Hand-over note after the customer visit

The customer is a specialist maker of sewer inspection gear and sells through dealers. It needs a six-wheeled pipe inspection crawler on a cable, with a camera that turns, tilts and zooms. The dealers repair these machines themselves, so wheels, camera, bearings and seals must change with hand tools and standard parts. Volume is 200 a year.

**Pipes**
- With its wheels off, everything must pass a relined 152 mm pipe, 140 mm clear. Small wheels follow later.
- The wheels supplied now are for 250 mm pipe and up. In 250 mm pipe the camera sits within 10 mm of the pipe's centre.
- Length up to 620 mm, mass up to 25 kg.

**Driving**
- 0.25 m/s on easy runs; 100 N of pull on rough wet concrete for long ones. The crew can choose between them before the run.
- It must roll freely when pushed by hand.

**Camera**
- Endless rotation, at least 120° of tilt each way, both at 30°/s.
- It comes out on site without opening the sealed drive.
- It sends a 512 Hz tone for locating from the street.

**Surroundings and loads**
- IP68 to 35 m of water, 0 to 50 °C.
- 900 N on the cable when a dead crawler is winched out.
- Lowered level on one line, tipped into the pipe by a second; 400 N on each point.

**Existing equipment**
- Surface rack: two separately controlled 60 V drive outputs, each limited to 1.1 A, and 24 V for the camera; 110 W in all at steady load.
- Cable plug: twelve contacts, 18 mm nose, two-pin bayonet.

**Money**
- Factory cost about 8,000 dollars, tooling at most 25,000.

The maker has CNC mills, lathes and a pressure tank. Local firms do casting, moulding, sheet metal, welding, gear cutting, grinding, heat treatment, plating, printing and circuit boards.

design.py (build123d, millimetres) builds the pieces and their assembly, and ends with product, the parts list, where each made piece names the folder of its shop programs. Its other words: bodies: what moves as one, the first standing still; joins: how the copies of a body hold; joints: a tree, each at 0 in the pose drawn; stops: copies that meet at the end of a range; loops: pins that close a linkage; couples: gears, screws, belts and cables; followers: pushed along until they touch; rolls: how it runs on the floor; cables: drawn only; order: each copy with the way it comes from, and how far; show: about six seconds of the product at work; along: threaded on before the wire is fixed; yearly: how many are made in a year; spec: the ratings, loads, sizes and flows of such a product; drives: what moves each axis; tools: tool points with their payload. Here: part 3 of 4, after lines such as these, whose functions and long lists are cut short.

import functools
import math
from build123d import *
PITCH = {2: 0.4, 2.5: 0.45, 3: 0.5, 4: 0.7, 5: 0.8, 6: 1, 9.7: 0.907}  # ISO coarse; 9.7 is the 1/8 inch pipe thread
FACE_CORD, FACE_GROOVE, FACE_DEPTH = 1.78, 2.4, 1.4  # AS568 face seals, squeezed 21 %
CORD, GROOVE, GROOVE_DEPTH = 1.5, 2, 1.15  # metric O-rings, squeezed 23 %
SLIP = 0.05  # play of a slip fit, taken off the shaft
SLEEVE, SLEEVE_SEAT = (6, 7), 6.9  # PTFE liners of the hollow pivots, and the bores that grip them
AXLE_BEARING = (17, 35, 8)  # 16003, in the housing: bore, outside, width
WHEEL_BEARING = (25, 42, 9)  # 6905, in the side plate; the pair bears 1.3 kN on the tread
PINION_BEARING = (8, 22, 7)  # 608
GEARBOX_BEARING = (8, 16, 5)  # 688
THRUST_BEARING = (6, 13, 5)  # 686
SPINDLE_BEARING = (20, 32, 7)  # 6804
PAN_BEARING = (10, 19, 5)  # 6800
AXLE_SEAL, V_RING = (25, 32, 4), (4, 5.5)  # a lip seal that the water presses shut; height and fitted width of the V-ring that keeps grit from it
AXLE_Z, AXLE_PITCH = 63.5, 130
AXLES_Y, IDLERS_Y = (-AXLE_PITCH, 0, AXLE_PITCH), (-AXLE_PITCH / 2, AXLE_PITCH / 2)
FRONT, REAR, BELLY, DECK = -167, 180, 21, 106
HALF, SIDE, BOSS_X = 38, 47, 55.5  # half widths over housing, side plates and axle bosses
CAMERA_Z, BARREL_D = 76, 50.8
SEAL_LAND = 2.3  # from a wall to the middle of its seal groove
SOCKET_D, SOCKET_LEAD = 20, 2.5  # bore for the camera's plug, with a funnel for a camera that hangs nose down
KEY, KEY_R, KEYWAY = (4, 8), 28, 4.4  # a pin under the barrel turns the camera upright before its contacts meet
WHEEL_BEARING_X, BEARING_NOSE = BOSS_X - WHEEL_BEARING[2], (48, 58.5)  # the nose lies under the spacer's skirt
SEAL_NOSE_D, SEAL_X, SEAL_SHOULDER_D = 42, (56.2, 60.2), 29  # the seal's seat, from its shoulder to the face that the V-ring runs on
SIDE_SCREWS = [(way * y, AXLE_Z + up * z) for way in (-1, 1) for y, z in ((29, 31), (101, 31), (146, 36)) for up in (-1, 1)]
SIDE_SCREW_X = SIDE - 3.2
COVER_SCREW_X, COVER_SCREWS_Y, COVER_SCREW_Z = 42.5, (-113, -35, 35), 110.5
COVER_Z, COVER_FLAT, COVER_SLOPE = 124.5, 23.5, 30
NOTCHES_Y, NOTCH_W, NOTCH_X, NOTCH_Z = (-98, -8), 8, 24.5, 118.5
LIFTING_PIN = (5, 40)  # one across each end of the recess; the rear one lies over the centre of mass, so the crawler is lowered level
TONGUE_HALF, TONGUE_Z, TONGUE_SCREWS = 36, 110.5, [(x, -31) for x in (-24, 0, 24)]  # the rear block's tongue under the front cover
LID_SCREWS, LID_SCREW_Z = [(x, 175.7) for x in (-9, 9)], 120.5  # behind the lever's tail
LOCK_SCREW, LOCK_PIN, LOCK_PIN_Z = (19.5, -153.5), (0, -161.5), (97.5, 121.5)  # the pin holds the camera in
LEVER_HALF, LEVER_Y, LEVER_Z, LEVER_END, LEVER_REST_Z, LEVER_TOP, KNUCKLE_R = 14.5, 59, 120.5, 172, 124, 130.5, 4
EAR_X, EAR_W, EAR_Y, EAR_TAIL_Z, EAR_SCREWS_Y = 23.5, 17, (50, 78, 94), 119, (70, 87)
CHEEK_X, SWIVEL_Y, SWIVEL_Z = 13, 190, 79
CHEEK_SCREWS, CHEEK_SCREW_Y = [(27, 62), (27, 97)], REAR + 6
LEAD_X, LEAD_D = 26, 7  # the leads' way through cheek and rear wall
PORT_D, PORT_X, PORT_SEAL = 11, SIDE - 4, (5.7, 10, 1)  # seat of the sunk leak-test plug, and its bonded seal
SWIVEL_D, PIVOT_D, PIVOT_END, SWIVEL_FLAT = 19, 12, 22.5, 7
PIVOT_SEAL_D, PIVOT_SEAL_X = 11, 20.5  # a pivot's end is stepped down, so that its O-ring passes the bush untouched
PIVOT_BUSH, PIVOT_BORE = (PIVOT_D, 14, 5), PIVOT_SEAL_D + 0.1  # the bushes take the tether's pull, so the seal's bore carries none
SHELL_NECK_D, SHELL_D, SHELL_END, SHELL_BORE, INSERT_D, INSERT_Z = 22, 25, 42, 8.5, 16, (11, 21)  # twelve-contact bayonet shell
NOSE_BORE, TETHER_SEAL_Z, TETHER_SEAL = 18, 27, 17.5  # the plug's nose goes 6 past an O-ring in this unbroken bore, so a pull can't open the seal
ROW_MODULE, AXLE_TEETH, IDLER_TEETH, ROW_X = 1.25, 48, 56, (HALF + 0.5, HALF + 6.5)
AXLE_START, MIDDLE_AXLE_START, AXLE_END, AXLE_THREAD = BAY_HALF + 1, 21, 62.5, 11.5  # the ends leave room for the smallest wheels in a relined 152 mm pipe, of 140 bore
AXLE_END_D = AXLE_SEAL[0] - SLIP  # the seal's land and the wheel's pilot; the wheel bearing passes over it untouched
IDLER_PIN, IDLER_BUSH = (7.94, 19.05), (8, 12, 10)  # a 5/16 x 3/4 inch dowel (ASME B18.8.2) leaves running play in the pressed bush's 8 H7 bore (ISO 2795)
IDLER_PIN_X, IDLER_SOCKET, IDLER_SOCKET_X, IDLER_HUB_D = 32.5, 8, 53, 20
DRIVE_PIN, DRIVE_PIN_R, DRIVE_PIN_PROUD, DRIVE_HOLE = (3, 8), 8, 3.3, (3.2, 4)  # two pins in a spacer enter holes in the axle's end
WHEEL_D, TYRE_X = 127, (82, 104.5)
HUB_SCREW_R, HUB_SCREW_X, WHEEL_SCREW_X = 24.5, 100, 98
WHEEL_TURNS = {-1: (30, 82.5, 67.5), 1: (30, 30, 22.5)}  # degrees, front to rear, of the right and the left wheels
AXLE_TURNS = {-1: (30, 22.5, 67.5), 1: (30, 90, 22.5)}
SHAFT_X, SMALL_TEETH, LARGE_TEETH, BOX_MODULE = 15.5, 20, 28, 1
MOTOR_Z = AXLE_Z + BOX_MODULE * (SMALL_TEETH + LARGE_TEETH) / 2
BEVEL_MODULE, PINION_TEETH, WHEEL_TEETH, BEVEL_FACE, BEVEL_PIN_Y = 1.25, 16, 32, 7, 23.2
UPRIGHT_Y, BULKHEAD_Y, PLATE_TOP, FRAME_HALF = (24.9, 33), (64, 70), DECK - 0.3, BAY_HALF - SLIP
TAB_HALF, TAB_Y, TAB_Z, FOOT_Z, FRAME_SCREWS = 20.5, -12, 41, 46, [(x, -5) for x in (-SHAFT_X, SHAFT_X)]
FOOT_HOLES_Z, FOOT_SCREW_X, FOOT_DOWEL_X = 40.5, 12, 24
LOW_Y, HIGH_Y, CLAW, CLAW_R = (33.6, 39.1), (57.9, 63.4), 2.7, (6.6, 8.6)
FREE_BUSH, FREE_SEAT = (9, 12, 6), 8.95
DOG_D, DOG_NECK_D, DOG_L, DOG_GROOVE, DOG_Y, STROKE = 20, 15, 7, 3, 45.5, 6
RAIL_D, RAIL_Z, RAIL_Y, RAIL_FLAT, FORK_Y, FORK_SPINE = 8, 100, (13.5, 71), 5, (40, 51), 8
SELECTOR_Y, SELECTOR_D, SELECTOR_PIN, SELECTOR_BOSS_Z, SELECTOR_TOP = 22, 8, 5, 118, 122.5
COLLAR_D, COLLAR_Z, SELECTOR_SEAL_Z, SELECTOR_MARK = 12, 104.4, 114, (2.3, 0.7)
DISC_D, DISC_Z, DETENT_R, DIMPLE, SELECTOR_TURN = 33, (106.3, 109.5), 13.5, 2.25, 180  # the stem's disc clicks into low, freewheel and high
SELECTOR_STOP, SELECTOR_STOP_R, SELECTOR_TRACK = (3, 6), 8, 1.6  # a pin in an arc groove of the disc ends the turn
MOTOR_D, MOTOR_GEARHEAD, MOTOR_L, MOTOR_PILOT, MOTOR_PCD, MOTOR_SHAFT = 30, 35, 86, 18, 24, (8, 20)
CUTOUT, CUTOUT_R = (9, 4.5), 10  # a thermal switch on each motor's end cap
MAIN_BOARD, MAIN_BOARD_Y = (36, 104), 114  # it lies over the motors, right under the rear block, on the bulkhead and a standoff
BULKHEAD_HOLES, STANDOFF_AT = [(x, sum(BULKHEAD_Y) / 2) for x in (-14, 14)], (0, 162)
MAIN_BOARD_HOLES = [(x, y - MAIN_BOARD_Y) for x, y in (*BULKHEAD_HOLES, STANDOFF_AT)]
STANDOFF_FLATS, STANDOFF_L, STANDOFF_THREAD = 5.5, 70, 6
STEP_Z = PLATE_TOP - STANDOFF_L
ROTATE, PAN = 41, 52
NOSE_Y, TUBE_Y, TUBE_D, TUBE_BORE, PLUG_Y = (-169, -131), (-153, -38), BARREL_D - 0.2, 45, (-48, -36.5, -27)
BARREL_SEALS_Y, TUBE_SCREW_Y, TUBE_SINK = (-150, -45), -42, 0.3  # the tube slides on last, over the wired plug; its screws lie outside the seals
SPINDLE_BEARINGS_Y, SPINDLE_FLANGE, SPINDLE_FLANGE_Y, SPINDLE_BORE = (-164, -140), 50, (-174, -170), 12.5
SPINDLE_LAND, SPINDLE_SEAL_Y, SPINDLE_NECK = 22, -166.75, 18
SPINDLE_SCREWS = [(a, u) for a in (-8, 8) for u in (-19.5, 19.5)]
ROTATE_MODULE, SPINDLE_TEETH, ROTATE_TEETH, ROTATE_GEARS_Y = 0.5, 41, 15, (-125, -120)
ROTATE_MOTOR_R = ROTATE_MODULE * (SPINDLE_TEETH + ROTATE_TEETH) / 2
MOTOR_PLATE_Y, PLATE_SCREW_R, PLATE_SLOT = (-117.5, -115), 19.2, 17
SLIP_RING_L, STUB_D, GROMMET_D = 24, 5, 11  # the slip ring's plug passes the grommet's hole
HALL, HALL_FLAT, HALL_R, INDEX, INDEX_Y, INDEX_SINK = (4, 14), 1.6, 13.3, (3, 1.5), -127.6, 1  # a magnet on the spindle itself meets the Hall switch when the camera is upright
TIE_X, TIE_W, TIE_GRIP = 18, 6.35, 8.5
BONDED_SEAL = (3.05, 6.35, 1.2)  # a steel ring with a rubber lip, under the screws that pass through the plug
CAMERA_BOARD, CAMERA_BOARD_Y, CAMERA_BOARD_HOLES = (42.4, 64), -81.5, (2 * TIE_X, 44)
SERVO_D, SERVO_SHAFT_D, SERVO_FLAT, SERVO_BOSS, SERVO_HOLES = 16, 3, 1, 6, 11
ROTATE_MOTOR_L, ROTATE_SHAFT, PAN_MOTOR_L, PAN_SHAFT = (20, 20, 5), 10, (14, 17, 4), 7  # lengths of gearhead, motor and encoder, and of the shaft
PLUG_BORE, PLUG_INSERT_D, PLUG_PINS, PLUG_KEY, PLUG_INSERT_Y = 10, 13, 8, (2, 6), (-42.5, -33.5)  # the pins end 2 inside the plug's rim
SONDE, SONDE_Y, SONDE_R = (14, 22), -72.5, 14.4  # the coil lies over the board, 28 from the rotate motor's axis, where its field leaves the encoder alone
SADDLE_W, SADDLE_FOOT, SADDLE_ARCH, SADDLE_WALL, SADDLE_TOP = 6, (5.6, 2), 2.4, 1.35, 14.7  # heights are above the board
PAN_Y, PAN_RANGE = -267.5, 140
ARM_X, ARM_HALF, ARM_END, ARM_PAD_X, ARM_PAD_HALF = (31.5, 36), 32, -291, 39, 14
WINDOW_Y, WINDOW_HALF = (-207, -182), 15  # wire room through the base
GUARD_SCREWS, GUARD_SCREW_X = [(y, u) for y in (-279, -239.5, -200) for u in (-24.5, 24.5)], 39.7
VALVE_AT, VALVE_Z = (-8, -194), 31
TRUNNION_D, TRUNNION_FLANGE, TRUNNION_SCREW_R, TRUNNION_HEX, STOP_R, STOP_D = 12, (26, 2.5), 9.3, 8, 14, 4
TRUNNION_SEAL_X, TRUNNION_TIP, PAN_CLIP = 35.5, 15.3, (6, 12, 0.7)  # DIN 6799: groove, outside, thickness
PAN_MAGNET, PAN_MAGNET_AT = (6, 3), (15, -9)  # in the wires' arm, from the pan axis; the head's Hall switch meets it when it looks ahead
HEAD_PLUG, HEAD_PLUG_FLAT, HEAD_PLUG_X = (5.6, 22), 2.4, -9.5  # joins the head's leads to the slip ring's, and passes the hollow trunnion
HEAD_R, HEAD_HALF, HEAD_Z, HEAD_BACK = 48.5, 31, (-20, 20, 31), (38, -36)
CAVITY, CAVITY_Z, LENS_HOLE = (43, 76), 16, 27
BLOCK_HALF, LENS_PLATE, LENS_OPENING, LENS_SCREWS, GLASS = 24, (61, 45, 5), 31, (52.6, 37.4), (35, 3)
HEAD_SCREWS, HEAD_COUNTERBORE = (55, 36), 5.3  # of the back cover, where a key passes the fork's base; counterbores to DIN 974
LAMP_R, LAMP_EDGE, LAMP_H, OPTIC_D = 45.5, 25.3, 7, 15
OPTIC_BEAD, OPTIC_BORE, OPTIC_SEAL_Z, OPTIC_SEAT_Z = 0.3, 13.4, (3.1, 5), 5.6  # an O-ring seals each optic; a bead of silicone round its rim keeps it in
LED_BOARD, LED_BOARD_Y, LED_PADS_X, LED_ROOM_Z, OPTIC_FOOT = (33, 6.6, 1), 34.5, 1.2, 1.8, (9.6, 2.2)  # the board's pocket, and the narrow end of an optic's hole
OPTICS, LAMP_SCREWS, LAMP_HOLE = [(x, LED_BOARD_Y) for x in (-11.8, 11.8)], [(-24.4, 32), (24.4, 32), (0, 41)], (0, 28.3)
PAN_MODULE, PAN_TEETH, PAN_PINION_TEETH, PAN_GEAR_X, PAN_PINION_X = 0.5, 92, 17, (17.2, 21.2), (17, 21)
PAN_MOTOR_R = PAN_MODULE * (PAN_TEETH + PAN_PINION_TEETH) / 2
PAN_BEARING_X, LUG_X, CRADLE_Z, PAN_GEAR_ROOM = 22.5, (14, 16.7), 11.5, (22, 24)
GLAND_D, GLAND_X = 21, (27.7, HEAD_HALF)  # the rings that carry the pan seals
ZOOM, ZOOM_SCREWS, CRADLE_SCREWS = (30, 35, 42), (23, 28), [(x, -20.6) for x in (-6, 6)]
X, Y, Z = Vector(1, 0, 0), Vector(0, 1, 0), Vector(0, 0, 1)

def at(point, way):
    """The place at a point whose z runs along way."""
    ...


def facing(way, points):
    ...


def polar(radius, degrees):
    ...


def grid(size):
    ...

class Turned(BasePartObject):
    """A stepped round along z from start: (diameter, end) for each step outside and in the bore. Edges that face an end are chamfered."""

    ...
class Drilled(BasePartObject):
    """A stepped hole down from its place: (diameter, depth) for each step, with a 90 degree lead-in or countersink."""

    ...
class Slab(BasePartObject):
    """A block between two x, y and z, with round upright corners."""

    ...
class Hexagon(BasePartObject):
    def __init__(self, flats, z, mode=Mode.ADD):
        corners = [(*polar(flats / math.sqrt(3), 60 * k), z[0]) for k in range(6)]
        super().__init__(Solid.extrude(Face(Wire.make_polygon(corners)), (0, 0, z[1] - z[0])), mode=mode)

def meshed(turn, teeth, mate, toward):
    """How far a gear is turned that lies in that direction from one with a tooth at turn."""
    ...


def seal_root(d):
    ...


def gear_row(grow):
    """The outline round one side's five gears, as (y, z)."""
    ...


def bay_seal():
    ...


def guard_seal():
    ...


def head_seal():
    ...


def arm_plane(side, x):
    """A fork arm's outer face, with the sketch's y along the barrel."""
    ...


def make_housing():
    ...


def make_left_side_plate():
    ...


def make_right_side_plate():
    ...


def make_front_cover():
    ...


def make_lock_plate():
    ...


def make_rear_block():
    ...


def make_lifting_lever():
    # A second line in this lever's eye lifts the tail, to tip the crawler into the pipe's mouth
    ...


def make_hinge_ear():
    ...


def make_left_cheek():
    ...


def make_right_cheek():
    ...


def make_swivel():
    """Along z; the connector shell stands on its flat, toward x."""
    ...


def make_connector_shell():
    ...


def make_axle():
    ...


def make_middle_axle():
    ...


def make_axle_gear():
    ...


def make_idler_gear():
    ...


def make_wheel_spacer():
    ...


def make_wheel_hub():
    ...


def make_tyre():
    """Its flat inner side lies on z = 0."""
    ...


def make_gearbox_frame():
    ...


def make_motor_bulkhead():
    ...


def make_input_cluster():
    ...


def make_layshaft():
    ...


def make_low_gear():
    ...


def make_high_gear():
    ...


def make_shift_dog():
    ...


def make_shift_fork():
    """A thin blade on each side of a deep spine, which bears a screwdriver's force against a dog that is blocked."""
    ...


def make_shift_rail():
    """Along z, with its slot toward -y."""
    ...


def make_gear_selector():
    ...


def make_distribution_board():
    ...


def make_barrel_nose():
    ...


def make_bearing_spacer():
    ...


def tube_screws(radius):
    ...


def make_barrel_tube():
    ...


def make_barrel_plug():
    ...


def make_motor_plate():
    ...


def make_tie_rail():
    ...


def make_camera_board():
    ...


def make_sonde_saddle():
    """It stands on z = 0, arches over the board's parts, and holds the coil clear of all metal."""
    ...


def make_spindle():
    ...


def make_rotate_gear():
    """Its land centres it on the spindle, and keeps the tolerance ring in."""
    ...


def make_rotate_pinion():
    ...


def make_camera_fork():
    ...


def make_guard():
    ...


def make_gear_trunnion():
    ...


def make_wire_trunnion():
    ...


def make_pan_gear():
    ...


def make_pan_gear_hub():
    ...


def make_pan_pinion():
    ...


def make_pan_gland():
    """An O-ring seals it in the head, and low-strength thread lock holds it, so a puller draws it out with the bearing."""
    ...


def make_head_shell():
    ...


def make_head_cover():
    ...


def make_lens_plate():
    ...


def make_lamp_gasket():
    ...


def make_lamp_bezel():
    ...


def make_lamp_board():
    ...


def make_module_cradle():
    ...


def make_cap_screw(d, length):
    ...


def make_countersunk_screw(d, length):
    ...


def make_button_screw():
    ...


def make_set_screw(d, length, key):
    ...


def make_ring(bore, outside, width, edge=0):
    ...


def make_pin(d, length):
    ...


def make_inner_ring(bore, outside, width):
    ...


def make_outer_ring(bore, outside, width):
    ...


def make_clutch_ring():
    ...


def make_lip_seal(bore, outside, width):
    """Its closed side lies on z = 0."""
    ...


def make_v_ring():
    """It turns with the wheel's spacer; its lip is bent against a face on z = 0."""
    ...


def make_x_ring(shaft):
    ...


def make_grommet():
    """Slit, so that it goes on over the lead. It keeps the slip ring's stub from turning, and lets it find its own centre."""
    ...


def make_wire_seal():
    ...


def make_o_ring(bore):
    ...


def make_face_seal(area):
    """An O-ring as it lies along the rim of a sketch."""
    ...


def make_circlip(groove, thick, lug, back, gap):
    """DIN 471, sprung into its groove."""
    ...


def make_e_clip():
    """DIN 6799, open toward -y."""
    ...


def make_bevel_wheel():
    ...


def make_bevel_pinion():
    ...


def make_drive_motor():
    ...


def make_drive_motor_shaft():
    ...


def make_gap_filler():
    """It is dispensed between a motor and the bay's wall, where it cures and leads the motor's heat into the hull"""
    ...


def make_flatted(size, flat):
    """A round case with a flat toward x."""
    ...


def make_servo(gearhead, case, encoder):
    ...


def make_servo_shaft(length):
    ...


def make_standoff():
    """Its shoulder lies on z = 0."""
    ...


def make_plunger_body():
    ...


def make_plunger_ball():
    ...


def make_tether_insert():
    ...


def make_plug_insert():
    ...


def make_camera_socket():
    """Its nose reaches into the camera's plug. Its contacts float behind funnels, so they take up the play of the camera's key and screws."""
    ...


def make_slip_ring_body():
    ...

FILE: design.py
def make_slip_ring_stub():
    with BuildPart() as stub:
        Turned(-8, (STUB_D, MOTOR_PLATE_Y[1] - ROTATE_GEARS_Y[1]))
    return stub.part


def make_valve():
    with BuildPart() as valve:
        Turned(-7, (9.7, 0), (7.7, 7), (9.5, 14), edge=0.5)
        Hexagon(11, (0, 4.5))
    return valve.part


def make_zoom_module():
    with BuildPart() as module:
        Slab(ZOOM[0] / 2, ZOOM[1] / 2, (CRADLE_Z - ZOOM[2], CRADLE_Z), 2)
        Turned(CRADLE_Z - 1, (22, 26.5))
        with Locations((0, 0, 26.5)):
            Drilled((19, 1), (15, 2.2), (11, 3.4))
        with Locations((0, 0, 15.6)):
            Sphere(9.2)  # the front lens
        with facing(Z, [(*p, CRADLE_Z) for p in grid(ZOOM_SCREWS)]):
            Drilled((2, 4))
    return module.part


def make_optic():
    with BuildPart() as optic:
        with BuildSketch(Plane.XZ):
            rim, collar, neck, (low, high) = OPTIC_D / 2, OPTIC_BORE / 2, seal_root(OPTIC_BORE) / 2, OPTIC_SEAL_Z
            Polygon((2.7, 1.5), (3.6, 1.5), (neck, low + 0.1), (neck, high), (collar, high), (collar, OPTIC_SEAT_Z), (rim, OPTIC_SEAT_Z), (rim, 6.6),
                    (2, 6.6), (1.6, 5.6), (0, 5.6), (0, 3.6), (2.4, 3.6), align=None)
        revolve(axis=Axis.Z)
    return optic.part


# ======== Places

SIDES = (-1, 1)  # right, left
BARREL = Pos(0, 0, CAMERA_Z) * Rot(-90, 0, 0)
FORK = Pos(0, 0, CAMERA_Z) * Rot(0, -ROTATE, 0)
SPINDLE = FORK * Rot(-90, 0, 0)
HEAD = FORK * Pos(0, PAN_Y, 0) * Rot(90 - PAN, 0, 0)
TRUNNIONS = [FORK * Plane(origin=(0, PAN_Y, 0), x_dir=Y, z_dir=side * X).location for side in SIDES]
LAMPS = [HEAD * Pos(0, 0, HEAD_Z[1]) * Rot(0, 0, turn) for turn in (0, 180)]
SWIVEL = Plane(origin=(0, SWIVEL_Y, SWIVEL_Z), x_dir=Y, z_dir=X).location
SHELL = Pos(0, SWIVEL_Y, SWIVEL_Z) * Rot(-90, 0, 0)
RAIL = Pos(0, 0, RAIL_Z) * Rot(-90, 0, 0)
DETENT = at((0, SELECTOR_Y + DETENT_R, DISC_Z[1]), -Z)

ROTATE_MOTOR = BARREL * Pos(0, ROTATE_MOTOR_R, MOTOR_PLATE_Y[1]) * Rot(0, 180, 0)
PAN_MOTOR = HEAD * Plane(origin=(LUG_X[0], PAN_MOTOR_R, 0), x_dir=Z, z_dir=X).location
ROTATE_PINION = BARREL * Pos(0, ROTATE_MOTOR_R) * Rot(0, 0, meshed(-ROTATE, SPINDLE_TEETH, ROTATE_TEETH, 90))
PAN_PINION = TRUNNIONS[1] * Pos(*polar(PAN_MOTOR_R, 90 - PAN)) * Rot(0, 0, meshed(0, PAN_TEETH, PAN_PINION_TEETH, 90 - PAN))
ROTATE_HALL = BARREL * Pos(0, -HALL_R, MOTOR_PLATE_Y[1] - HALL[1]) * Rot(0, 0, 90)
PAN_HALL = HEAD * Pos(HALL_FLAT - CAVITY[0] / 2, PAN_MAGNET_AT[1], -PAN_MAGNET_AT[0] - 2.5) * Rot(0, 0, 180)
HEAD_PLUG_AT = FORK * Plane(origin=(HEAD_PLUG_X, WINDOW_Y[0] + HEAD_PLUG_FLAT, 0), x_dir=-Y, z_dir=-X).location
CAMERA_BOARD_AT = Pos(0, CAMERA_BOARD_Y, CAMERA_Z + TIE_W / 2) * Rot(0, 0, 180)
SADDLE = Pos(0, SONDE_Y, CAMERA_Z + TIE_W / 2 + 1.6)
MAIN_BOARD_AT = Pos(0, MAIN_BOARD_Y, PLATE_TOP)


def across(side, y, turn=0):
    """A place on the line of the axles, whose z runs outward."""
    return Plane(origin=(0, y, AXLE_Z), x_dir=(0, *polar(1, 180 - turn)), z_dir=side * X).location


AXLES = [across(side, y, turn) for side in SIDES for y, turn in zip(AXLES_Y, AXLE_TURNS[side])]
WHEELS = [across(side, y, turn) for side in SIDES for y, turn in zip(AXLES_Y, WHEEL_TURNS[side])]
IDLERS = [across(side, y, 180 / IDLER_TEETH) for side in SIDES for y in IDLERS_Y]
MIDDLE_AXLES, MIDDLE_WHEELS = AXLES[1::3], WHEELS[1::3]
AXLE_BEARINGS, WHEEL_BEARINGS = ([place * Pos(0, 0, x) for place in AXLES] for x in (AXLE_START, WHEEL_BEARING_X))
LAYSHAFTS = [Pos(side * SHAFT_X, 0, AXLE_Z) * Rot(-90, 0, 0) for side in SIDES]
CLUSTERS = [Pos(side * SHAFT_X, 0, MOTOR_Z) * Rot(-90, 0, 0) * Rot(0, 0, 45) for side in SIDES]
MOTORS = [Pos(side * SHAFT_X, BULKHEAD_Y[1], MOTOR_Z) * Rot(90, 0, 0) for side in SIDES]
GEARBOX_BEARINGS = [place * Pos(0, 0, UPRIGHT_Y[1] - GEARBOX_BEARING[2]) for place in CLUSTERS]
PINION_BEARINGS = [place * Pos(0, 0, UPRIGHT_Y[1] - PINION_BEARING[2]) for place in LAYSHAFTS]
THRUST_BEARINGS = [place * Pos(0, 0, BULKHEAD_Y[0]) for place in LAYSHAFTS]
SPINDLE_BEARINGS = [BARREL * Pos(0, 0, y) for y in SPINDLE_BEARINGS_Y]
PAN_BEARINGS = [place * Pos(0, 0, PAN_BEARING_X) for place in TRUNNIONS]
FLIP = Rot(180, 0, 0)
FACE_RISE, RISE = FACE_DEPTH - FACE_CORD / 2, GROOVE_DEPTH - CORD / 2  # from a groove's mouth down to the middle of its cord


def copies(part, places):
    return [place * part for place in places]


def along(places, z):
    return [place * Pos(0, 0, z) for place in places]


if __name__ == "__main__":
    cap, sunk = make_cap_screw, make_countersunk_screw
    assembly = Compound(children=[
        Location() * make_housing(),  # Housing-1
        Location() * make_right_side_plate(),  # Right side plate-1
        Location() * make_left_side_plate(),  # Left side plate-1
        *copies(make_face_seal(gear_row(SEAL_LAND)), [Plane.YZ.offset(side * (HALF + FACE_RISE)).location for side in SIDES]),  # Side plate O-ring
        *copies(cap(3, 10), [at((side * SIDE_SCREW_X, *p), side * X) for side in SIDES for p in SIDE_SCREWS]),  # Side plate screw
        Location() * make_front_cover(),  # Front cover-1
        *copies(make_pin(*LIFTING_PIN), [at((-LIFTING_PIN[1] / 2, y, NOTCH_Z), X) for y in NOTCHES_Y]),  # Lifting pin
        Location() * make_rear_block(),  # Rear block-1
        Pos(0, 0, DECK - FACE_RISE) * make_face_seal(bay_seal()),  # Bay O-ring-1
        *copies(cap(3, 10), [Pos(side * COVER_SCREW_X, y, COVER_SCREW_Z) for y in COVER_SCREWS_Y for side in SIDES]),  # Cover screw
        *copies(sunk(3, 10), [Pos(*p, TONGUE_Z - SLIP) for p in TONGUE_SCREWS]),  # Tongue screw
        *copies(cap(3, 20), [Pos(*p, LID_SCREW_Z) for p in LID_SCREWS]),  # Rear block screw
        Location() * make_lock_plate(),  # Lock plate-1
        Pos(*LOCK_PIN, LOCK_PIN_Z[0]) * make_pin(5, LOCK_PIN_Z[1] - LOCK_PIN_Z[0]),  # Lock pin-1
        Pos(*LOCK_SCREW, COVER_Z - SLIP) * sunk(3, 16),  # Lock screw-1
        Location() * make_lifting_lever(),  # Lifting lever-1
        at((-30, LEVER_Y, LEVER_Z), X) * make_pin(4, 60),  # Lever pin-1
        *copies(make_hinge_ear(), [Pos(side * EAR_X, 0, 0) for side in SIDES]),  # Hinge ear
        *copies(cap(3, 8), [Pos(side * EAR_X, y, EAR_TAIL_Z) for side in SIDES for y in EAR_SCREWS_Y]),  # Ear screw
        Location() * make_right_cheek(),  # Right cheek-1
        Location() * make_left_cheek(),  # Left cheek-1
        *copies(make_o_ring(9.5), [at((side * LEAD_X, REAR + RISE, SWIVEL_Z), Y) for side in SIDES]),  # Cheek O-ring
        *copies(cap(4, 12), [at((side * x, CHEEK_SCREW_Y, z), Y) for side in SIDES for x, z in CHEEK_SCREWS]),  # Cheek screw
        *copies(make_ring(*PIVOT_BUSH, 0.2), [at((side * CHEEK_X, SWIVEL_Y, SWIVEL_Z), side * X) for side in SIDES]),  # Pivot bush
        *copies(make_ring(*PORT_SEAL), [at((side * PORT_X, SWIVEL_Y, SWIVEL_Z), side * X) for side in SIDES]),  # Test plug washer
        *copies(make_button_screw(), [at((side * (PORT_X + PORT_SEAL[2]), SWIVEL_Y, SWIVEL_Z), side * X) for side in SIDES]),  # Test plug
        SWIVEL * make_swivel(),  # Swivel-1
        *copies(make_o_ring(seal_root(PIVOT_SEAL_D)), [SWIVEL * Pos(0, 0, side * PIVOT_SEAL_X) for side in SIDES]),  # Swivel O-ring
        *copies(make_ring(*SLEEVE, 16), [at((side * (PIVOT_END - 16), SWIVEL_Y, SWIVEL_Z), side * X) for side in SIDES]),  # Swivel cable sleeve
        SHELL * make_connector_shell(),  # Connector shell-1
        SHELL * Pos(0, 0, INSERT_Z[0]) * make_tether_insert(),  # Tether connector insert-1
        SHELL * Pos(0, 0, TETHER_SEAL_Z) * make_o_ring(TETHER_SEAL),  # Tether O-ring-1
        MAIN_BOARD_AT * make_distribution_board(),  # Distribution board-1
        *copies(cap(3, 6), [MAIN_BOARD_AT * Pos(*p, 1.6) for p in MAIN_BOARD_HOLES]),  # Distribution board screw
        Pos(*STANDOFF_AT, STEP_Z) * make_standoff(),  # Board standoff-1
        BARREL * make_camera_socket(),  # Camera socket-1
        *copies(make_axle(), [place for place in WHEELS if place not in MIDDLE_WHEELS]),  # Axle
        *copies(make_middle_axle(), MIDDLE_WHEELS),  # Middle axle
        *copies(make_inner_ring(*AXLE_BEARING), AXLE_BEARINGS),  # Axle bearing inner ring
        *copies(make_outer_ring(*AXLE_BEARING), AXLE_BEARINGS),  # Axle bearing outer ring
        *copies(make_inner_ring(*WHEEL_BEARING), WHEEL_BEARINGS),  # Wheel bearing inner ring
        *copies(make_outer_ring(*WHEEL_BEARING), WHEEL_BEARINGS),  # Wheel bearing outer ring
        *copies(make_lip_seal(AXLE_END_D, *AXLE_SEAL[1:]), along(AXLES, SEAL_X[0])),  # Axle seal
        *copies(make_v_ring(), along(WHEELS, SEAL_X[1])),  # Axle V-ring
        *copies(make_axle_gear(), AXLES),  # Axle gear
        *copies(make_idler_gear(), IDLERS),  # Idler gear
        *copies(make_ring(*IDLER_BUSH, 0.2), along(IDLERS, ROW_X[0] - 0.15)),  # Idler bush
        *copies(make_pin(*IDLER_PIN), along(IDLERS, IDLER_PIN_X)),  # Idler pin
        *copies(make_pin(*DRIVE_PIN), [place * Pos(0, way * DRIVE_PIN_R, AXLE_END - DRIVE_PIN_PROUD) for place in WHEELS for way in (-1, 1)]),  # Drive pin
        *copies(make_wheel_spacer(), WHEELS),  # Wheel spacer
        *copies(make_wheel_hub(), WHEELS),  # Wheel hub
        *copies(make_tyre(), along(WHEELS, TYRE_X[0])),  # Tyre
        *copies(cap(4, 25), [place * Pos(*polar(HUB_SCREW_R, 120 * k), HUB_SCREW_X) for place in WHEELS for k in range(3)]),  # Hub screw
        *copies(cap(6, 45), along(WHEELS, WHEEL_SCREW_X)),  # Wheel screw
        *copies(make_bevel_wheel(), along(MIDDLE_AXLES, SHAFT_X)),  # Bevel wheel
        *copies(make_circlip(9.6, 1, 3.3, 1.8, 2.5), along(MIDDLE_AXLES, MIDDLE_AXLE_START + 1.35)),  # Bevel circlip
        Location() * make_gearbox_frame(),  # Gearbox frame-1
        *copies(cap(4, 12), [Pos(*p, TAB_Z) for p in FRAME_SCREWS]),  # Gearbox screw
        Location() * make_motor_bulkhead(),  # Motor bulkhead-1
        *copies(make_pin(4, 12), [at((side * FOOT_DOWEL_X, BULKHEAD_Y[0] - 6, FOOT_HOLES_Z), Y) for side in SIDES]),  # Bulkhead dowel
        *copies(cap(4, 12), [at((side * FOOT_SCREW_X, BULKHEAD_Y[1], FOOT_HOLES_Z), Y) for side in SIDES]),  # Bulkhead screw
        *copies(make_drive_motor(), MOTORS),  # Drive motor
        *copies(make_drive_motor_shaft(), [place * Rot(0, 0, -45) for place in MOTORS]),  # Drive motor shaft
        *copies(sunk(3, 10), [place * Pos(*polar(MOTOR_PCD / 2, 45 + 90 * k), 6 - SLIP) for place in MOTORS for k in range(4)]),  # Drive motor screw
        *copies(make_pin(*CUTOUT), [place * at((0, -CUTOUT_R, -MOTOR_L), -Z) for place in MOTORS]),  # Motor thermal switch
        *copies(make_gap_filler(), [Pos(side * SHAFT_X, BULKHEAD_Y[1] + MOTOR_L / 2, MOTOR_Z) * Rot(0, 0, 90 - 90 * side) for side in SIDES]),  # Motor gap filler
        *copies(make_input_cluster(), CLUSTERS),  # Input cluster
        *copies(make_layshaft(), LAYSHAFTS),  # Layshaft
        *copies(make_low_gear(), LAYSHAFTS),  # Low gear
        *copies(make_high_gear(), LAYSHAFTS),  # High gear
        *copies(make_ring(*FREE_BUSH, 0.2), along(LAYSHAFTS, LOW_Y[1] - FREE_BUSH[2]) + along(LAYSHAFTS, HIGH_Y[0])),  # Gear bush
        *copies(make_shift_dog(), along(LAYSHAFTS, DOG_Y)),  # Shift dog
        *copies(make_inner_ring(*GEARBOX_BEARING), GEARBOX_BEARINGS),  # Gearbox bearing inner ring
        *copies(make_outer_ring(*GEARBOX_BEARING), GEARBOX_BEARINGS),  # Gearbox bearing outer ring
        *copies(make_inner_ring(*PINION_BEARING), PINION_BEARINGS),  # Pinion bearing inner ring
        *copies(make_outer_ring(*PINION_BEARING), PINION_BEARINGS),  # Pinion bearing outer ring
        *copies(make_inner_ring(*THRUST_BEARING), THRUST_BEARINGS),  # Layshaft bearing inner ring
        *copies(make_outer_ring(*THRUST_BEARING), THRUST_BEARINGS),  # Layshaft bearing outer ring
        *copies(make_bevel_pinion(), LAYSHAFTS),  # Bevel pinion
        *copies(make_pin(3, 14), [place * at((0, -7, BEVEL_PIN_Y), Y) for place in LAYSHAFTS]),  # Bevel pin
        Location() * make_shift_fork(),  # Shift fork-1
        RAIL * make_shift_rail(),  # Shift rail-1
        Pos(0, DOG_Y, RAIL_Z + RAIL_D / 2 + 4.5) * make_set_screw(4, 5, 2),  # Shift fork screw-1
        DETENT * make_plunger_body(),  # Detent plunger-1
        DETENT * make_plunger_ball(),  # Detent ball-1
        Pos(0, SELECTOR_Y) * make_gear_selector(),  # Gear selector-1
        Pos(0, SELECTOR_Y - SELECTOR_STOP_R, DISC_Z[1] - SELECTOR_TRACK + 0.2) * make_pin(*SELECTOR_STOP),  # Selector stop pin-1
        Pos(0, SELECTOR_Y, SELECTOR_SEAL_Z) * make_o_ring(seal_root(SELECTOR_D)),  # Selector O-ring-1
        Pos(0, SELECTOR_Y, SELECTOR_BOSS_Z + 0.1) * make_circlip(7.6, 0.8, 3.2, 1.5, 1.8),  # Selector circlip-1
        BARREL * make_barrel_nose(),  # Barrel nose-1
        Pos(*LOCK_PIN, CAMERA_Z - KEY_R) * make_pin(*KEY),  # Camera key-1
        BARREL * make_barrel_tube(),  # Barrel tube-1
        *copies(sunk(2.5, 8), [BARREL * place for place in tube_screws(TUBE_D / 2 - TUBE_SINK - SLIP)]),  # Tube screw
        BARREL * make_barrel_plug(),  # Barrel plug-1
        *copies(make_o_ring(seal_root(TUBE_BORE)), [BARREL * Pos(0, 0, y) for y in BARREL_SEALS_Y]),  # Barrel O-ring
        BARREL * Pos(0, 0, PLUG_Y[2] - 5) * make_o_ring(seal_root(SOCKET_D)),  # Plug O-ring-1
        BARREL * Pos(0, 0, PLUG_INSERT_Y[0]) * make_plug_insert(),  # Camera plug insert-1
        *copies(make_ring(*BONDED_SEAL), [BARREL * Pos(side * TIE_X, 0, PLUG_Y[0] + TIE_GRIP - BONDED_SEAL[2]) for side in SIDES]),  # Plug screw washer
        *copies(cap(3, 16), [BARREL * Pos(side * TIE_X, 0, PLUG_Y[0] + TIE_GRIP) for side in SIDES]),  # Plug screw
        BARREL * Pos(0, -SONDE_R, SONDE_Y - SONDE[1] / 2) * make_pin(*SONDE),  # Sonde coil-1
        SADDLE * make_sonde_saddle(),  # Sonde saddle-1
        *copies(cap(2.5, 8), [SADDLE * Pos(side * TIE_X, 0, SADDLE_FOOT[1]) for side in SIDES]),  # Saddle screw
        *copies(make_inner_ring(*SPINDLE_BEARING), SPINDLE_BEARINGS),  # Spindle bearing inner ring
        *copies(make_outer_ring(*SPINDLE_BEARING), SPINDLE_BEARINGS),  # Spindle bearing outer ring
        BARREL * make_bearing_spacer(),  # Bearing spacer-1
        BARREL * Pos(0, 0, SPINDLE_SEAL_Y) * make_x_ring(SPINDLE_LAND),  # Spindle seal-1
        BARREL * make_motor_plate(),  # Motor plate-1
        *copies(cap(3, 25), [BARREL * Pos(*polar(PLATE_SCREW_R, 45 + 90 * k), MOTOR_PLATE_Y[1]) for k in range(4)]),  # Motor plate screw
        *copies(make_tie_rail(), [BARREL * Pos(side * TIE_X, 0) for side in SIDES]),  # Tie rail
        *copies(cap(3, 16), [BARREL * at((side * TIE_X, 0, MOTOR_PLATE_Y[1] - TIE_GRIP), -Z) for side in SIDES]),  # Tie rail screw
        CAMERA_BOARD_AT * make_camera_board(),  # Camera board-1
        *copies(cap(2.5, 6), [CAMERA_BOARD_AT * Pos(*p, 1.6) for p in grid(CAMERA_BOARD_HOLES)]),  # Camera board screw
        ROTATE_MOTOR * make_servo(*ROTATE_MOTOR_L),  # Rotate motor-1
        ROTATE_PINION * Pos(0, 0, MOTOR_PLATE_Y[1]) * FLIP * make_servo_shaft(ROTATE_SHAFT),  # Rotate motor shaft-1
        *copies(cap(2, 5), [ROTATE_MOTOR * Pos(way * SERVO_HOLES / 2, 0, 2.5) for way in (-1, 1)]),  # Camera motor screw
        ROTATE_PINION * make_rotate_pinion(),  # Rotate pinion-1
        SPINDLE * make_spindle(),  # Spindle-1
        SPINDLE * at((0, INDEX_SINK - SPINDLE_NECK / 2, INDEX_Y), -Y) * make_ring(0, *INDEX, 0.15),  # Rotate home magnet-1
        ROTATE_HALL * make_flatted(HALL, HALL_FLAT),  # Home switch-1
        SPINDLE * make_rotate_gear(),  # Rotate gear-1
        *copies(make_clutch_ring(), [SPINDLE * Pos(0, 0, ROTATE_GEARS_Y[0]), TRUNNIONS[1] * Pos(0, 0, PAN_GEAR_X[0])]),  # Clutch ring
        SPINDLE * Pos(0, 0, SPINDLE_BEARINGS_Y[1] + SPINDLE_BEARING[2] + SLIP) * make_circlip(19, 1.2, 4, 2.6, 3.6),  # Spindle circlip-1
        SPINDLE * Pos(0, 0, SPINDLE_FLANGE_Y[0] - RISE) * make_o_ring(24.5),  # Spindle O-ring-1
        *copies(sunk(3, 10), [SPINDLE * Pos(*p, SPINDLE_FLANGE_Y[1] - SLIP) for p in SPINDLE_SCREWS]),  # Spindle screw
        SPINDLE * Pos(0, 0, ROTATE_GEARS_Y[1]) * make_slip_ring_body(),  # Slip ring body-1
        BARREL * Pos(0, 0, ROTATE_GEARS_Y[1]) * make_slip_ring_stub(),  # Slip ring stub-1
        BARREL * make_grommet(),  # Slip ring grommet-1
        FORK * make_camera_fork(),  # Camera fork-1
        HEAD_PLUG_AT * make_flatted(HEAD_PLUG, HEAD_PLUG_FLAT),  # Head connector-1
        FORK * at((-ARM_X[0] - 1, PAN_Y + PAN_MAGNET_AT[0], PAN_MAGNET_AT[1]), -X) * make_ring(0, *PAN_MAGNET, 0.15),  # Pan home magnet-1
        PAN_HALL * make_flatted(HALL, HALL_FLAT),  # Home switch-2
        FORK * Pos(*VALVE_AT, VALVE_Z) * make_valve(),  # Purge valve-1
        *copies(make_guard(), [FORK * Rot(0, 180, 0), FORK]),  # Guard
        *copies(make_face_seal(guard_seal()), [FORK * arm_plane(side, ARM_X[1] - FACE_RISE).location for side in SIDES]),  # Guard O-ring
        *copies(cap(3, 8), [FORK * at((side * GUARD_SCREW_X, *p), side * X) for side in SIDES for p in GUARD_SCREWS]),  # Guard screw
        TRUNNIONS[0] * make_wire_trunnion(),  # Wire trunnion-1
        TRUNNIONS[0] * Pos(0, 0, PAN_BEARING_X) * make_ring(*SLEEVE, 19),  # Trunnion cable sleeve-1
        TRUNNIONS[1] * make_gear_trunnion(),  # Gear trunnion-1
        *copies(make_o_ring(seal_root(TRUNNION_D)), along(TRUNNIONS, TRUNNION_SEAL_X)),  # Trunnion O-ring
        *copies(cap(2.5, 6), [place * Pos(0, way * TRUNNION_SCREW_R, ARM_PAD_X + TRUNNION_FLANGE[1]) for place in TRUNNIONS for way in (-1, 1)]),  # Trunnion screw
        TRUNNIONS[1] * Pos(STOP_R, 0, ARM_PAD_X - 10.1) * make_pin(STOP_D, 10),  # Pan stop pin-1
        TRUNNIONS[1] * make_pan_gear(),  # Pan gear-1
        TRUNNIONS[1] * make_pan_gear_hub(),  # Pan gear hub-1
        TRUNNIONS[1] * Rot(0, 0, -90 - PAN) * Pos(0, 0, PAN_GEAR_X[0] - PAN_CLIP[2] - SLIP) * make_e_clip(),  # Pan gear clip-1
        *copies(make_inner_ring(*PAN_BEARING), PAN_BEARINGS),  # Pan bearing inner ring
        *copies(make_outer_ring(*PAN_BEARING), PAN_BEARINGS),  # Pan bearing outer ring
        *copies(make_pan_gland(), TRUNNIONS),  # Pan gland
        *copies(make_o_ring(seal_root(GLAND_D)), along(TRUNNIONS, sum(GLAND_X) / 2)),  # Pan gland O-ring
        *copies(make_x_ring(TRUNNION_D - SLIP), along(TRUNNIONS, sum(GLAND_X) / 2)),  # Pan seal
        HEAD * make_head_shell(),  # Head shell-1
        HEAD * make_head_cover(),  # Head cover-1
        HEAD * Pos(0, 0, HEAD_Z[0] + FACE_RISE) * make_face_seal(head_seal()),  # Head O-ring-1
        *copies(cap(2.5, 10), [HEAD * at((*p, HEAD_Z[0] - 4.5), -Z) for p in grid(HEAD_SCREWS)]),  # Head cover screw
        HEAD * make_module_cradle(),  # Module cradle-1
        *copies(cap(2.5, 8), [HEAD * at((*p, CRADLE_Z), -Z) for p in CRADLE_SCREWS]),  # Cradle screw
        HEAD * make_zoom_module(),  # Zoom module-1
        *copies(cap(2, 5), [HEAD * Pos(*p, CAVITY_Z - 2.3) for p in grid(ZOOM_SCREWS)]),  # Zoom module screw
        PAN_MOTOR * make_servo(*PAN_MOTOR_L),  # Pan motor-1
        *copies(sunk(2, 5), [PAN_MOTOR * Pos(way * SERVO_HOLES / 2, 0, LUG_X[1] - LUG_X[0] - SLIP) for way in (-1, 1)]),  # Pan motor screw
        PAN_PINION * Pos(0, 0, LUG_X[0]) * make_servo_shaft(PAN_SHAFT),  # Pan motor shaft-1
        PAN_PINION * make_pan_pinion(),  # Pan pinion-1
        HEAD * Pos(0, 0, HEAD_Z[2] - GLASS[1] - RISE) * make_o_ring(30.5),  # Window O-ring-1
        HEAD * Pos(0, 0, HEAD_Z[2] - GLASS[1]) * make_ring(0, *GLASS, 0.2),  # Window-1
        HEAD * make_lens_plate(),  # Lens plate-1
        *copies(cap(3, 8), [HEAD * Pos(*p, HEAD_Z[2] + LENS_PLATE[2] - 3) for p in grid(LENS_SCREWS)]),  # Lens plate screw
        *copies(make_lamp_gasket(), LAMPS),  # Lamp gasket
        *copies(make_lamp_bezel(), LAMPS),  # Lamp bezel
        *copies(make_lamp_board(), [place * Pos(0, LED_BOARD_Y) for place in LAMPS]),  # Lamp board
        *copies(make_optic(), [place * Pos(*p) for place in LAMPS for p in OPTICS]),  # Lamp optic
        *copies(make_o_ring(seal_root(OPTIC_BORE)), [place * Pos(*p, sum(OPTIC_SEAL_Z) / 2) for place in LAMPS for p in OPTICS]),  # Optic O-ring
        *copies(make_wire_seal(), [HEAD * Pos(0, way * LED_BOARD_Y) for way in (1, -1)]),  # Lamp wire seal
        *copies(cap(2.5, 8), [place * Pos(*p, LAMP_H - 3) for place in LAMPS for p in LAMP_SCREWS]),  # Lamp screw
    ])


# ======== The product


def made(name, material, finish):
    return {name: {"folder": name.lower().replace(" ", "_"), "material": material, "finish": finish}}


def bought(what, *names, **more):
    return {name: {"bought": what, **more} for name in names}


def screws(what, *names):
    return bought(what, *names, material="stainless steel 316", finish="stainless steel")


def bearing(number, name):
    return bought(f"BEARING {number}", f"{name} inner ring", f"{name} outer ring")


def other_bearing(what, name, *grams):
    return {f"{name} {ring} ring": {"bought": what, "material": "bearing steel 100Cr6", "finish": "hardened steel", "grams": mass} for ring, mass in zip(("inner", "outer"), grams)}


def rubber(what, name, **more):
    return bought(what, name, material="rubber NBR", finish="black rubber", **more)


def threads(d, depth, points, z=0):
    return [{"male": False, "d": d, "pitch": PITCH[d], "from": [*p, z], "to": [*p, z - depth]} for p in points]


BRASS, ALLOY, STAINLESS, GEAR_STEEL = "brass C360", "aluminium 6061-T6", "stainless steel 303", "case-hardening steel 16MnCr5"
BLACK = "black anodised"
DRIVE_MOTOR = "planetary gear motor 30 mm, 60 V, 45 W, 66:1, 60 rpm, 2.6 N m"
ROTATE_UNIT = "planetary gear motor 16 mm, 12 V, 16 rpm, 0.24 N m, encoder"
PAN_UNIT = "coreless spur gear motor 16 mm, 35 long, 12 V, 141:1, 35 rpm, 0.1 N m, 0.2 N m peak, encoder"
SERVO_THREADS = threads(2, 3.5, [(-SERVO_HOLES / 2, 0), (SERVO_HOLES / 2, 0)])
PLUNGER = "ball plunger 8 x 9, press fit, stainless, 18 to 31 N"
SLIP_RING = "capsule slip ring 12.5 mm, 18 ways, 2 A"

PIECES = {}

for entry in [
    made("Housing", "brass CC754S", "brass"),
    *(made(name, BRASS, "brass") for name in ("Front cover", "Rear block", "Wheel spacer", "Pan gear", "Pan pinion", "Rotate pinion")),
    *(made(name, BRASS, "nickel") for name in ("Right side plate", "Left side plate", "Right cheek", "Left cheek")),
    *(made(name, ALLOY, "aluminium") for name in ("Wheel hub", "Gearbox frame", "Motor bulkhead", "Bearing spacer", "Motor plate", "Tie rail", "Module cradle", "Lamp bezel")),
    *(made(name, ALLOY, BLACK) for name in ("Camera fork", "Head shell", "Head cover", "Lens plate", "Pan gland")),
    *(made(name, STAINLESS, "stainless steel") for name in ("Lock plate", "Lifting lever", "Hinge ear", "Barrel nose", "Barrel plug", "Rotate gear", "Pan gear hub")),
    *(made(name, "stainless steel 420", "stainless steel") for name in ("Axle", "Middle axle", "Spindle", "Wire trunnion", "Gear trunnion")),  # seals run on them
    *(made(name, "stainless steel 316", "stainless steel") for name in ("Swivel", "Connector shell", "Barrel tube")),
    *(made(name, GEAR_STEEL, "hardened steel") for name in ("Axle gear", "Idler gear", "Input cluster", "Layshaft", "Low gear", "High gear", "Shift dog")),
    *(made(name, "FR4", "green") for name in ("Distribution board", "Camera board")),
    made("Lamp board", "FR4", "white"),
    made("Gear selector", STAINLESS, "blackened steel"),
    made("Shift fork", "phosphor bronze", "bronze"),
    made("Guard", "stainless steel 316", "polished stainless steel"),
    *(made(name, "rubber NBR", "black rubber") for name in ("Tyre", "Lamp gasket")),
    made("Shift rail", "alloy steel 42CrMo4", "steel"),
    made("Sonde saddle", "PA12", "white plastic"),
    # The screws of the wheels, the gearbox, the motors and the camera, and the set screw, go in with medium thread lock
    screws("ISO4762 M2x5", "Camera motor screw", "Zoom module screw"),
    screws("ISO4762 M2.5x6", "Camera board screw", "Trunnion screw"),
    screws("ISO4762 M2.5x8", "Cradle screw", "Lamp screw", "Saddle screw"),
    screws("ISO4762 M2.5x10", "Head cover screw"),
    screws("ISO4762 M3x6", "Distribution board screw"),
    screws("ISO4762 M3x8", "Ear screw", "Guard screw", "Lens plate screw"),
    screws("ISO4762 M3x10", "Side plate screw", "Cover screw"),
    screws("ISO4762 M3x16", "Plug screw", "Tie rail screw"),
    screws("ISO4762 M3x20", "Rear block screw"),
    screws("ISO4762 M3x25", "Motor plate screw"),
    screws("ISO4762 M4x12", "Cheek screw", "Gearbox screw", "Bulkhead screw"),
    screws("ISO4762 M4x25", "Hub screw"),
    screws("ISO4762 M6x45", "Wheel screw"),
    screws("ISO10642 M2x5", "Pan motor screw"),
    screws("ISO10642 M2.5x8", "Tube screw"),
    screws("ISO10642 M3x10", "Tongue screw", "Drive motor screw", "Spindle screw"),
    screws("ISO10642 M3x16", "Lock screw"),
    screws("ISO7380 M5x8", "Test plug"),
    screws("ISO4026 M4x5", "Shift fork screw"),
    screws("ISO2338 3x6", "Selector stop pin"),
    screws("ISO2338 3x8", "Drive pin"),
    screws("ISO2338 4x8", "Camera key"),
    screws("ISO2338 4x10", "Pan stop pin"),
    screws("ISO2338 4x60", "Lever pin"),
    screws("ISO2338 5x24", "Lock pin"),
    bought("ground pin 5 x 40, 17-4 PH stainless, H1025", "Lifting pin", material="stainless steel 17-4 PH", finish="stainless steel", grams=6.1),
    bought("ISO2338 4x12", "Bulkhead dowel"),
    bought("spring pin ISO 8750 3 x 14, coiled", "Bevel pin", material="spring steel", finish="blackened steel", grams=0.6),
    bought("hardened dowel pin ASME B18.8.2 5/16 x 3/4 inch", "Idler pin", material="hardened steel", finish="hardened steel", grams=7.4),
    bought("PTFE tube 6 x 7, 16 long", "Swivel cable sleeve", material="PTFE", finish="white plastic", grams=0.35),
    bought("PTFE tube 6 x 7, 19 long", "Trunnion cable sleeve", material="PTFE", finish="white plastic", grams=0.42),
    bought("bonded seal M3, 3.05 x 6.35 x 1.2, stainless, nitrile", "Plug screw washer", material="stainless steel 316", finish="stainless steel", grams=0.2),
    bought("bonded seal M5, 5.7 x 10 x 1, stainless, nitrile", "Test plug washer", material="stainless steel 316", finish="stainless steel", grams=0.3),
    bought("hexagon standoff M3 x 70, male and female, 5.5 across flats", "Board standoff", material="brass", finish="nickel", grams=15.5,
           threads=[{"male": True, "d": 3, "pitch": PITCH[3], "from": [0, 0, 0], "to": [0, 0, -STANDOFF_THREAD]}, *threads(3, STANDOFF_THREAD, [(0, 0)], STANDOFF_L)]),
    other_bearing("ball bearing 16003, 17 x 35 x 8, static rating 3.25 kN", "Axle bearing", 12, 20),
    other_bearing("ball bearing 6905, 25 x 42 x 9, static rating 4.55 kN", "Wheel bearing", 16, 26),
    bearing(608, "Pinion bearing"), bearing(688, "Gearbox bearing"), bearing(686, "Layshaft bearing"), bearing(6804, "Spindle bearing"), bearing(6800, "Pan bearing"),
    bought("sintered bronze bush 8 x 12 x 10", "Idler bush", material="sintered bronze", finish="bronze", grams=4.2),
    bought("sintered bronze bush 9 x 12 x 6", "Gear bush", material="sintered bronze", finish="bronze", grams=2),
    bought("wrapped bronze bush 12 x 14 x 5, PTFE lined", "Pivot bush", material="phosphor bronze", finish="bronze", grams=1.7),
    rubber("rotary shaft seal 25 x 32 x 4, nbr, pressure lip, 5 bar", "Axle seal", grams=2.9),
    rubber("V-ring for a 30 mm shaft, nbr", "Axle V-ring", grams=2.2),
    rubber("X-ring 22 x 1.78, nbr", "Spindle seal", grams=0.25),
    rubber("X-ring 12 x 1.78, nbr", "Pan seal", grams=0.15),
    rubber("slit grommet 5 x 11 x 2.5, nbr", "Slip ring grommet", grams=0.25),
    bought("wire seal 5.7 x 3 for a 5 mm hole, two wires, silicone", "Lamp wire seal", material="silicone", finish="grey rubber", grams=0.1),
    bought("thermal gap filler, two-part silicone, 3.5 W/mK", "Motor gap filler", material="silicone", finish="blue rubber", grams=6),
    rubber("O-ring 250 x 1.78, nbr", "Side plate O-ring", grams=2.5),
    rubber("O-ring 158 x 1.78, nbr", "Bay O-ring", grams=1.6),
    rubber("O-ring 87 x 1.78, nbr", "Guard O-ring", grams=0.9),
    rubber("O-ring 76 x 1.78, nbr", "Head O-ring", grams=0.8),
    *(bought(f"ORING {bore:g}x{CORD}", name) for name, bore in {
        "Cheek O-ring": 9.5, "Swivel O-ring": seal_root(PIVOT_SEAL_D), "Selector O-ring": seal_root(SELECTOR_D), "Barrel O-ring": seal_root(TUBE_BORE),
        "Plug O-ring": seal_root(SOCKET_D), "Spindle O-ring": 24.5, "Trunnion O-ring": seal_root(TRUNNION_D), "Window O-ring": 30.5,
        "Optic O-ring": seal_root(OPTIC_BORE), "Tether O-ring": TETHER_SEAL, "Pan gland O-ring": seal_root(GLAND_D)}.items()),
    bought("shaft circlip DIN 471 8 x 0.8", "Selector circlip", material="stainless spring steel 301", finish="stainless steel", grams=0.2, flexible=True),
    bought("shaft circlip DIN 471 10 x 1", "Bevel circlip", material="spring steel", finish="blackened steel", grams=0.35, flexible=True),
    bought("shaft circlip DIN 471 20 x 1.2", "Spindle circlip", material="spring steel", finish="blackened steel", grams=1.3, flexible=True),
    bought("DIN6799 6", "Pan gear clip"),
    bought("tolerance ring 14.5 x 16 x 4, 1 N m", "Clutch ring", material="stainless spring steel 301", finish="stainless steel", grams=0.3),
    bought("bevel gear module 1.25, 32 teeth, hardened, hexagon bore 10", "Bevel wheel", material="hardened steel", finish="hardened steel", grams=42),
    bought("bevel gear module 1.25, 16 teeth, hardened, bore 8", "Bevel pinion", material="hardened steel", finish="hardened steel", grams=14),
    bought(DRIVE_MOTOR, "Drive motor", material="steel", finish="grey zinc steel", grams=340, threads=threads(3, 6, [polar(MOTOR_PCD / 2, 45 + 90 * k) for k in range(4)])),
    bought(DRIVE_MOTOR, "Drive motor shaft", material="steel C45", finish="steel", grams=11),
    bought(ROTATE_UNIT, "Rotate motor", material="steel", finish="zinc steel", grams=44, threads=SERVO_THREADS),
    bought(ROTATE_UNIT, "Rotate motor shaft", material="steel", finish="steel", grams=1),
    bought(PAN_UNIT, "Pan motor", material="steel", finish="zinc steel", grams=25, threads=SERVO_THREADS),
    bought(PAN_UNIT, "Pan motor shaft", material="steel", finish="steel", grams=0.6),
    bought("thermal switch 9 x 4.5, opens at 90 C, resets itself, 60 V DC 2 A", "Motor thermal switch", material="PPS-GF40", finish="black plastic", grams=0.8),
    bought("Hall switch in a 4 mm case, 3.3 V, 3 mT, open drain, with lead", "Home switch", material="PBT-GF30", finish="black plastic", grams=0.4),
    bought("MAGNET 3x1.5", "Rotate home magnet"),
    bought("MAGNET 6x3", "Pan home magnet"),
    bought(PLUNGER, "Detent plunger", material=STAINLESS, finish="stainless steel", grams=1.7),
    bought(PLUNGER, "Detent ball", material="hardened steel", finish="hardened steel", grams=0.9),
    bought(SLIP_RING, "Slip ring body", material="PC", finish="black plastic", grams=6),
    bought(SLIP_RING, "Slip ring stub", material="PC", finish="black plastic", grams=0.5),
    bought("keyed micro connector 5.6 mm, 16 contacts, 1 A, plug and socket", "Head connector", material="PPS-GF40", finish="black plastic", grams=1.2),
    bought("connector insert, 12 pins, 5 A, potted", "Tether connector insert", material="PBT-GF30", finish="black plastic", grams=6),
    bought("connector insert, 8 pins, 3 A, potted", "Camera plug insert", material="PBT-GF30", finish="black plastic", grams=3),
    bought("connector socket, 8 floating contacts, 3 A, potted", "Camera socket", material="PBT-GF30", finish="black plastic", grams=6),
    bought("sonde coil 512 Hz on a ferrite rod, 14 x 22, 44 mH, 45 ohm", "Sonde coil", material="copper", finish="copper", grams=20),
    bought("tank valve with cap, 1/8 inch pipe thread", "Purge valve", material="brass", finish="nickel", grams=11,
           threads=[{"male": True, "d": 9.7, "pitch": PITCH[9.7], "from": [0, 0, 0], "to": [0, 0, -7]}]),
    bought("colour camera module, 10x zoom, 12 V 2 W", "Zoom module", material="PC", finish="black plastic", grams=70, threads=threads(2, 4, grid(ZOOM_SCREWS), CRADLE_Z)),
    bought("sapphire window 35 x 3", "Window", material="glass", finish="clear", grams=11.5),
    bought("LED collimator lens 15 mm", "Lamp optic", material="acrylic", finish="clear", grams=0.6),
]:
    PIECES.update(entry)

SIDE_NAMES, AXLE_NAMES = ("right", "left"), ("front", "middle", "rear")
UP, BACK = [0, 0, 1], [0, 1, 0]


def spot(place, *point):
    return [round(v, 3) for v in (place * Pos(*point)).position]


def way(place, *direction):
    return [round(v, 6) for v in ((place * Pos(*direction)).position - place.position).normalized()]


def less(direction):
    return [-v for v in direction]


def some(name, first=1, count=1):
    return [f"{name}-{first + k}" for k in range(count)]


def one(*names, k=1):
    return [f"{name}-{k}" for name in names]


def rings(name, *numbers):
    return [f"{name} {ring} ring-{k}" for k in numbers for ring in ("inner", "outer")]


def put(names, direction=None, travel=0):
    return {"put": [names] if isinstance(names, str) else names, **({"from": direction, "travel": travel} if direction else {})}


def hinge(name, on, point, axis, **more):
    return {"name": name, "type": "hinge", "on": on, "moves": name, "at": list(point), "axis": axis, **more}


def geared(follows, drive, ratio, *between):
    return {"follows": follows, "drive": drive, "ratio": ratio, "between": list(between)}


ACROSS, ABOVE = way(FORK, 1, 0, 0), way(FORK, 0, 0, 1)  # along the pan axis, and toward the valve
LENS, LAMPWARD = way(HEAD, 0, 0, 1), way(HEAD, 0, 1, 0)
bodies, joins, joints, couples, followers, drives = {"hull": []}, [], [], [], [], []
first_steps, side_steps, shaft_steps, pinion_steps, wheel_steps = [], [], [], [], []

for s, (side, hand) in enumerate(zip(SIDES, SIDE_NAMES)):
    out, n, plate = [side, 0, 0], s + 1, f"{hand.title()} side plate-1"
    middle = f"{hand} middle wheel"
    axle_steps, plate_steps = [], []
    for a, (y, which) in enumerate(zip(AXLES_Y, AXLE_NAMES)):
        k, wheel = 3 * s + a + 1, f"{hand} {which} wheel"
        shaft = f"Middle axle-{n}" if which == "middle" else f"Axle-{2 * s + a // 2 + 1}"
        pins, hub_screws = some("Drive pin", 2 * k - 1, 2), some("Hub screw", 3 * k - 2, 3)
        inner_rings = one("Axle bearing inner ring", "Wheel bearing inner ring", k=k)
        bodies[wheel] = [shaft, *inner_rings, *one("Axle gear", "Axle V-ring", "Wheel spacer", "Wheel hub", "Tyre", "Wheel screw", k=k), *pins, *hub_screws]
        joints.append(hinge(wheel, "hull", (side * BOSS_X, y, AXLE_Z), [1, 0, 0]))
        joins += [[f"Axle bearing outer ring-{k}", "Housing-1", "press"], [f"Wheel bearing outer ring-{k}", plate, "press"], [f"Axle seal-{k}", plate, "press"],
                  [f"Axle V-ring-{k}", f"Wheel spacer-{k}", "press"], [f"Tyre-{k}", f"Wheel hub-{k}", "overmould"], *([pin, f"Wheel spacer-{k}", "press"] for pin in pins),
                  *([ring, shaft, "press"] for ring in inner_rings)]
        first_steps.append(put(rings("Axle bearing", k), out, 10))
        axle_steps += [{"group": f"axle {k}", "steps": [put(shaft), put(f"Axle gear-{k}", less(out), 30)]}, put(f"@axle {k}", out, 25)]
        plate_steps += [put(rings("Wheel bearing", k), less(out), 20), put(f"Axle seal-{k}", out, 8)]
        wheel_steps += [{"group": f"spacer {k}", "steps": [put(f"Wheel spacer-{k}"), put(pins, less(out), 15), put(f"Axle V-ring-{k}", less(out), 15)]},
                        {"group": wheel, "steps": [put(f"Wheel hub-{k}"), put(f"Tyre-{k}", out, 30), put(f"@spacer {k}", less(out), 10), put(hub_screws, out, 35)]},
                        put(f"@{wheel}", out, 18), put(f"Wheel screw-{k}", out, 60)]
    for i, (y, which) in enumerate(zip(IDLERS_Y, AXLE_NAMES[::2])):
        k, idler = 2 * s + i + 1, f"{hand} {which} idler"
        bodies[idler] = one("Idler gear", "Idler bush", k=k)
        joints.append(hinge(idler, "hull", (side * HALF, y, AXLE_Z), [1, 0, 0]))
        joins += [[f"Idler pin-{k}", "Housing-1", "press"], [*bodies[idler], "press"]]
        couples += [geared(idler, middle, -AXLE_TEETH / IDLER_TEETH, f"Idler gear-{k}", f"Axle gear-{3 * s + 2}"),
                    geared(f"{hand} {which} wheel", idler, -IDLER_TEETH / AXLE_TEETH, f"Axle gear-{3 * s + 2 * i + 1}", f"Idler gear-{k}")]
        first_steps.append(put(f"Idler pin-{k}", out, 10))
        axle_steps += [{"group": idler, "steps": [put(f"Idler gear-{k}"), put(f"Idler bush-{k}", out, 12)]}, put(f"@{idler}", out, 25)]
    side_steps += [*axle_steps, {"put": [f"Bevel wheel-{n}"], "path": [[-12 * side, 0, 0], [0, 5, 0], [0, 0, 70]]}, put(f"Bevel circlip-{n}", less(out), 5),
                   {"group": f"{hand} plate", "steps": [put(plate), *plate_steps, put(f"Side plate O-ring-{n}", less(out), 5)]},
                   put(f"@{hand} plate", out, 35), put(some("Side plate screw", 12 * s + 1, 12), out, 15)]

    layshaft, low, high, dog, cluster = (f"{hand} {name}" for name in ("layshaft", "low gear", "high gear", "dog", "motor"))
    bodies[middle] += one("Bevel wheel", "Bevel circlip", k=n)
    bodies[layshaft] = one("Layshaft", "Bevel pinion", "Bevel pin", "Pinion bearing inner ring", "Layshaft bearing inner ring", k=n)
    bodies[low], bodies[high], bodies[dog] = [f"Low gear-{n}", f"Gear bush-{n}"], [f"High gear-{n}", f"Gear bush-{n + 2}"], [f"Shift dog-{n}"]
    bodies[cluster] = one("Input cluster", "Drive motor shaft", "Gearbox bearing inner ring", k=n)
    joints += [*(hinge(name, "hull", (side * SHAFT_X, DOG_Y, AXLE_Z), BACK) for name in (layshaft, low, high)), hinge(cluster, "hull", (side * SHAFT_X, DOG_Y, MOTOR_Z), BACK),
               {"name": dog, "type": "slide", "on": layshaft, "moves": dog, "at": [side * SHAFT_X, DOG_Y, AXLE_Z], "axis": BACK, "range": [0, STROKE]}]
    joins += [[*bodies[low], "press"], [*bodies[high], "press"], [f"Bevel pin-{n}", f"Layshaft-{n}", "press"], [f"Bevel circlip-{n}", f"Middle axle-{n}", "snap"],
              [f"Pinion bearing inner ring-{n}", f"Layshaft-{n}", "press"], [f"Layshaft bearing inner ring-{n}", f"Layshaft-{n}", "press"],
              [f"Gearbox bearing inner ring-{n}", f"Input cluster-{n}", "press"], [f"Layshaft bearing outer ring-{n}", "Motor bulkhead-1", "press"],
              *([copy, "Gearbox frame-1", "press"] for copy in one("Gearbox bearing outer ring", "Bulkhead dowel", k=n)),
              *([copy, f"Drive motor-{n}", "glue"] for copy in one("Motor thermal switch", "Motor gap filler", k=n)), [f"Pivot bush-{n}", f"{hand.title()} cheek-1", "press"]]
    couples += [geared(layshaft, middle, -side * WHEEL_TEETH / PINION_TEETH, f"Bevel pinion-{n}", f"Bevel wheel-{n}"),
                geared(low, layshaft, 1, f"Low gear-{n}", f"Shift dog-{n}"),  # low gear; the selector frees this couple, or makes it with the high gear
                geared(cluster, low, -LARGE_TEETH / SMALL_TEETH, f"Input cluster-{n}", f"Low gear-{n}"),
                geared(high, cluster, -LARGE_TEETH / SMALL_TEETH, f"High gear-{n}", f"Input cluster-{n}")]
    followers.append({"joint": dog, "between": [f"Shift dog-{n}", "Shift fork-1"], "pushed": True})
    drives.append({"joint": middle, "by": [f"Drive motor-{n}", f"Drive motor shaft-{n}"], "rated": 6, "peak": 9, "speed": 128})  # high gear halves the torque and doubles the speed
    shaft_steps += [{"group": low, "steps": [put(f"Low gear-{n}"), put(f"Gear bush-{n}", less(BACK), 8)]},
                    {"group": high, "steps": [put(f"High gear-{n}"), put(f"Gear bush-{n + 2}", BACK, 8)]},
                    {"group": layshaft, "steps": [put(f"Layshaft-{n}"), put(f"Shift dog-{n}", BACK, 35), put(f"@{high}", BACK, 20), put(f"@{low}", less(BACK), 30),
                                                  put(rings("Pinion bearing", n), less(BACK), 25)]}]
    pinion_steps += [put(f"Bevel pinion-{n}", less(BACK), 15), put(f"Bevel pin-{n}", UP, 20)]
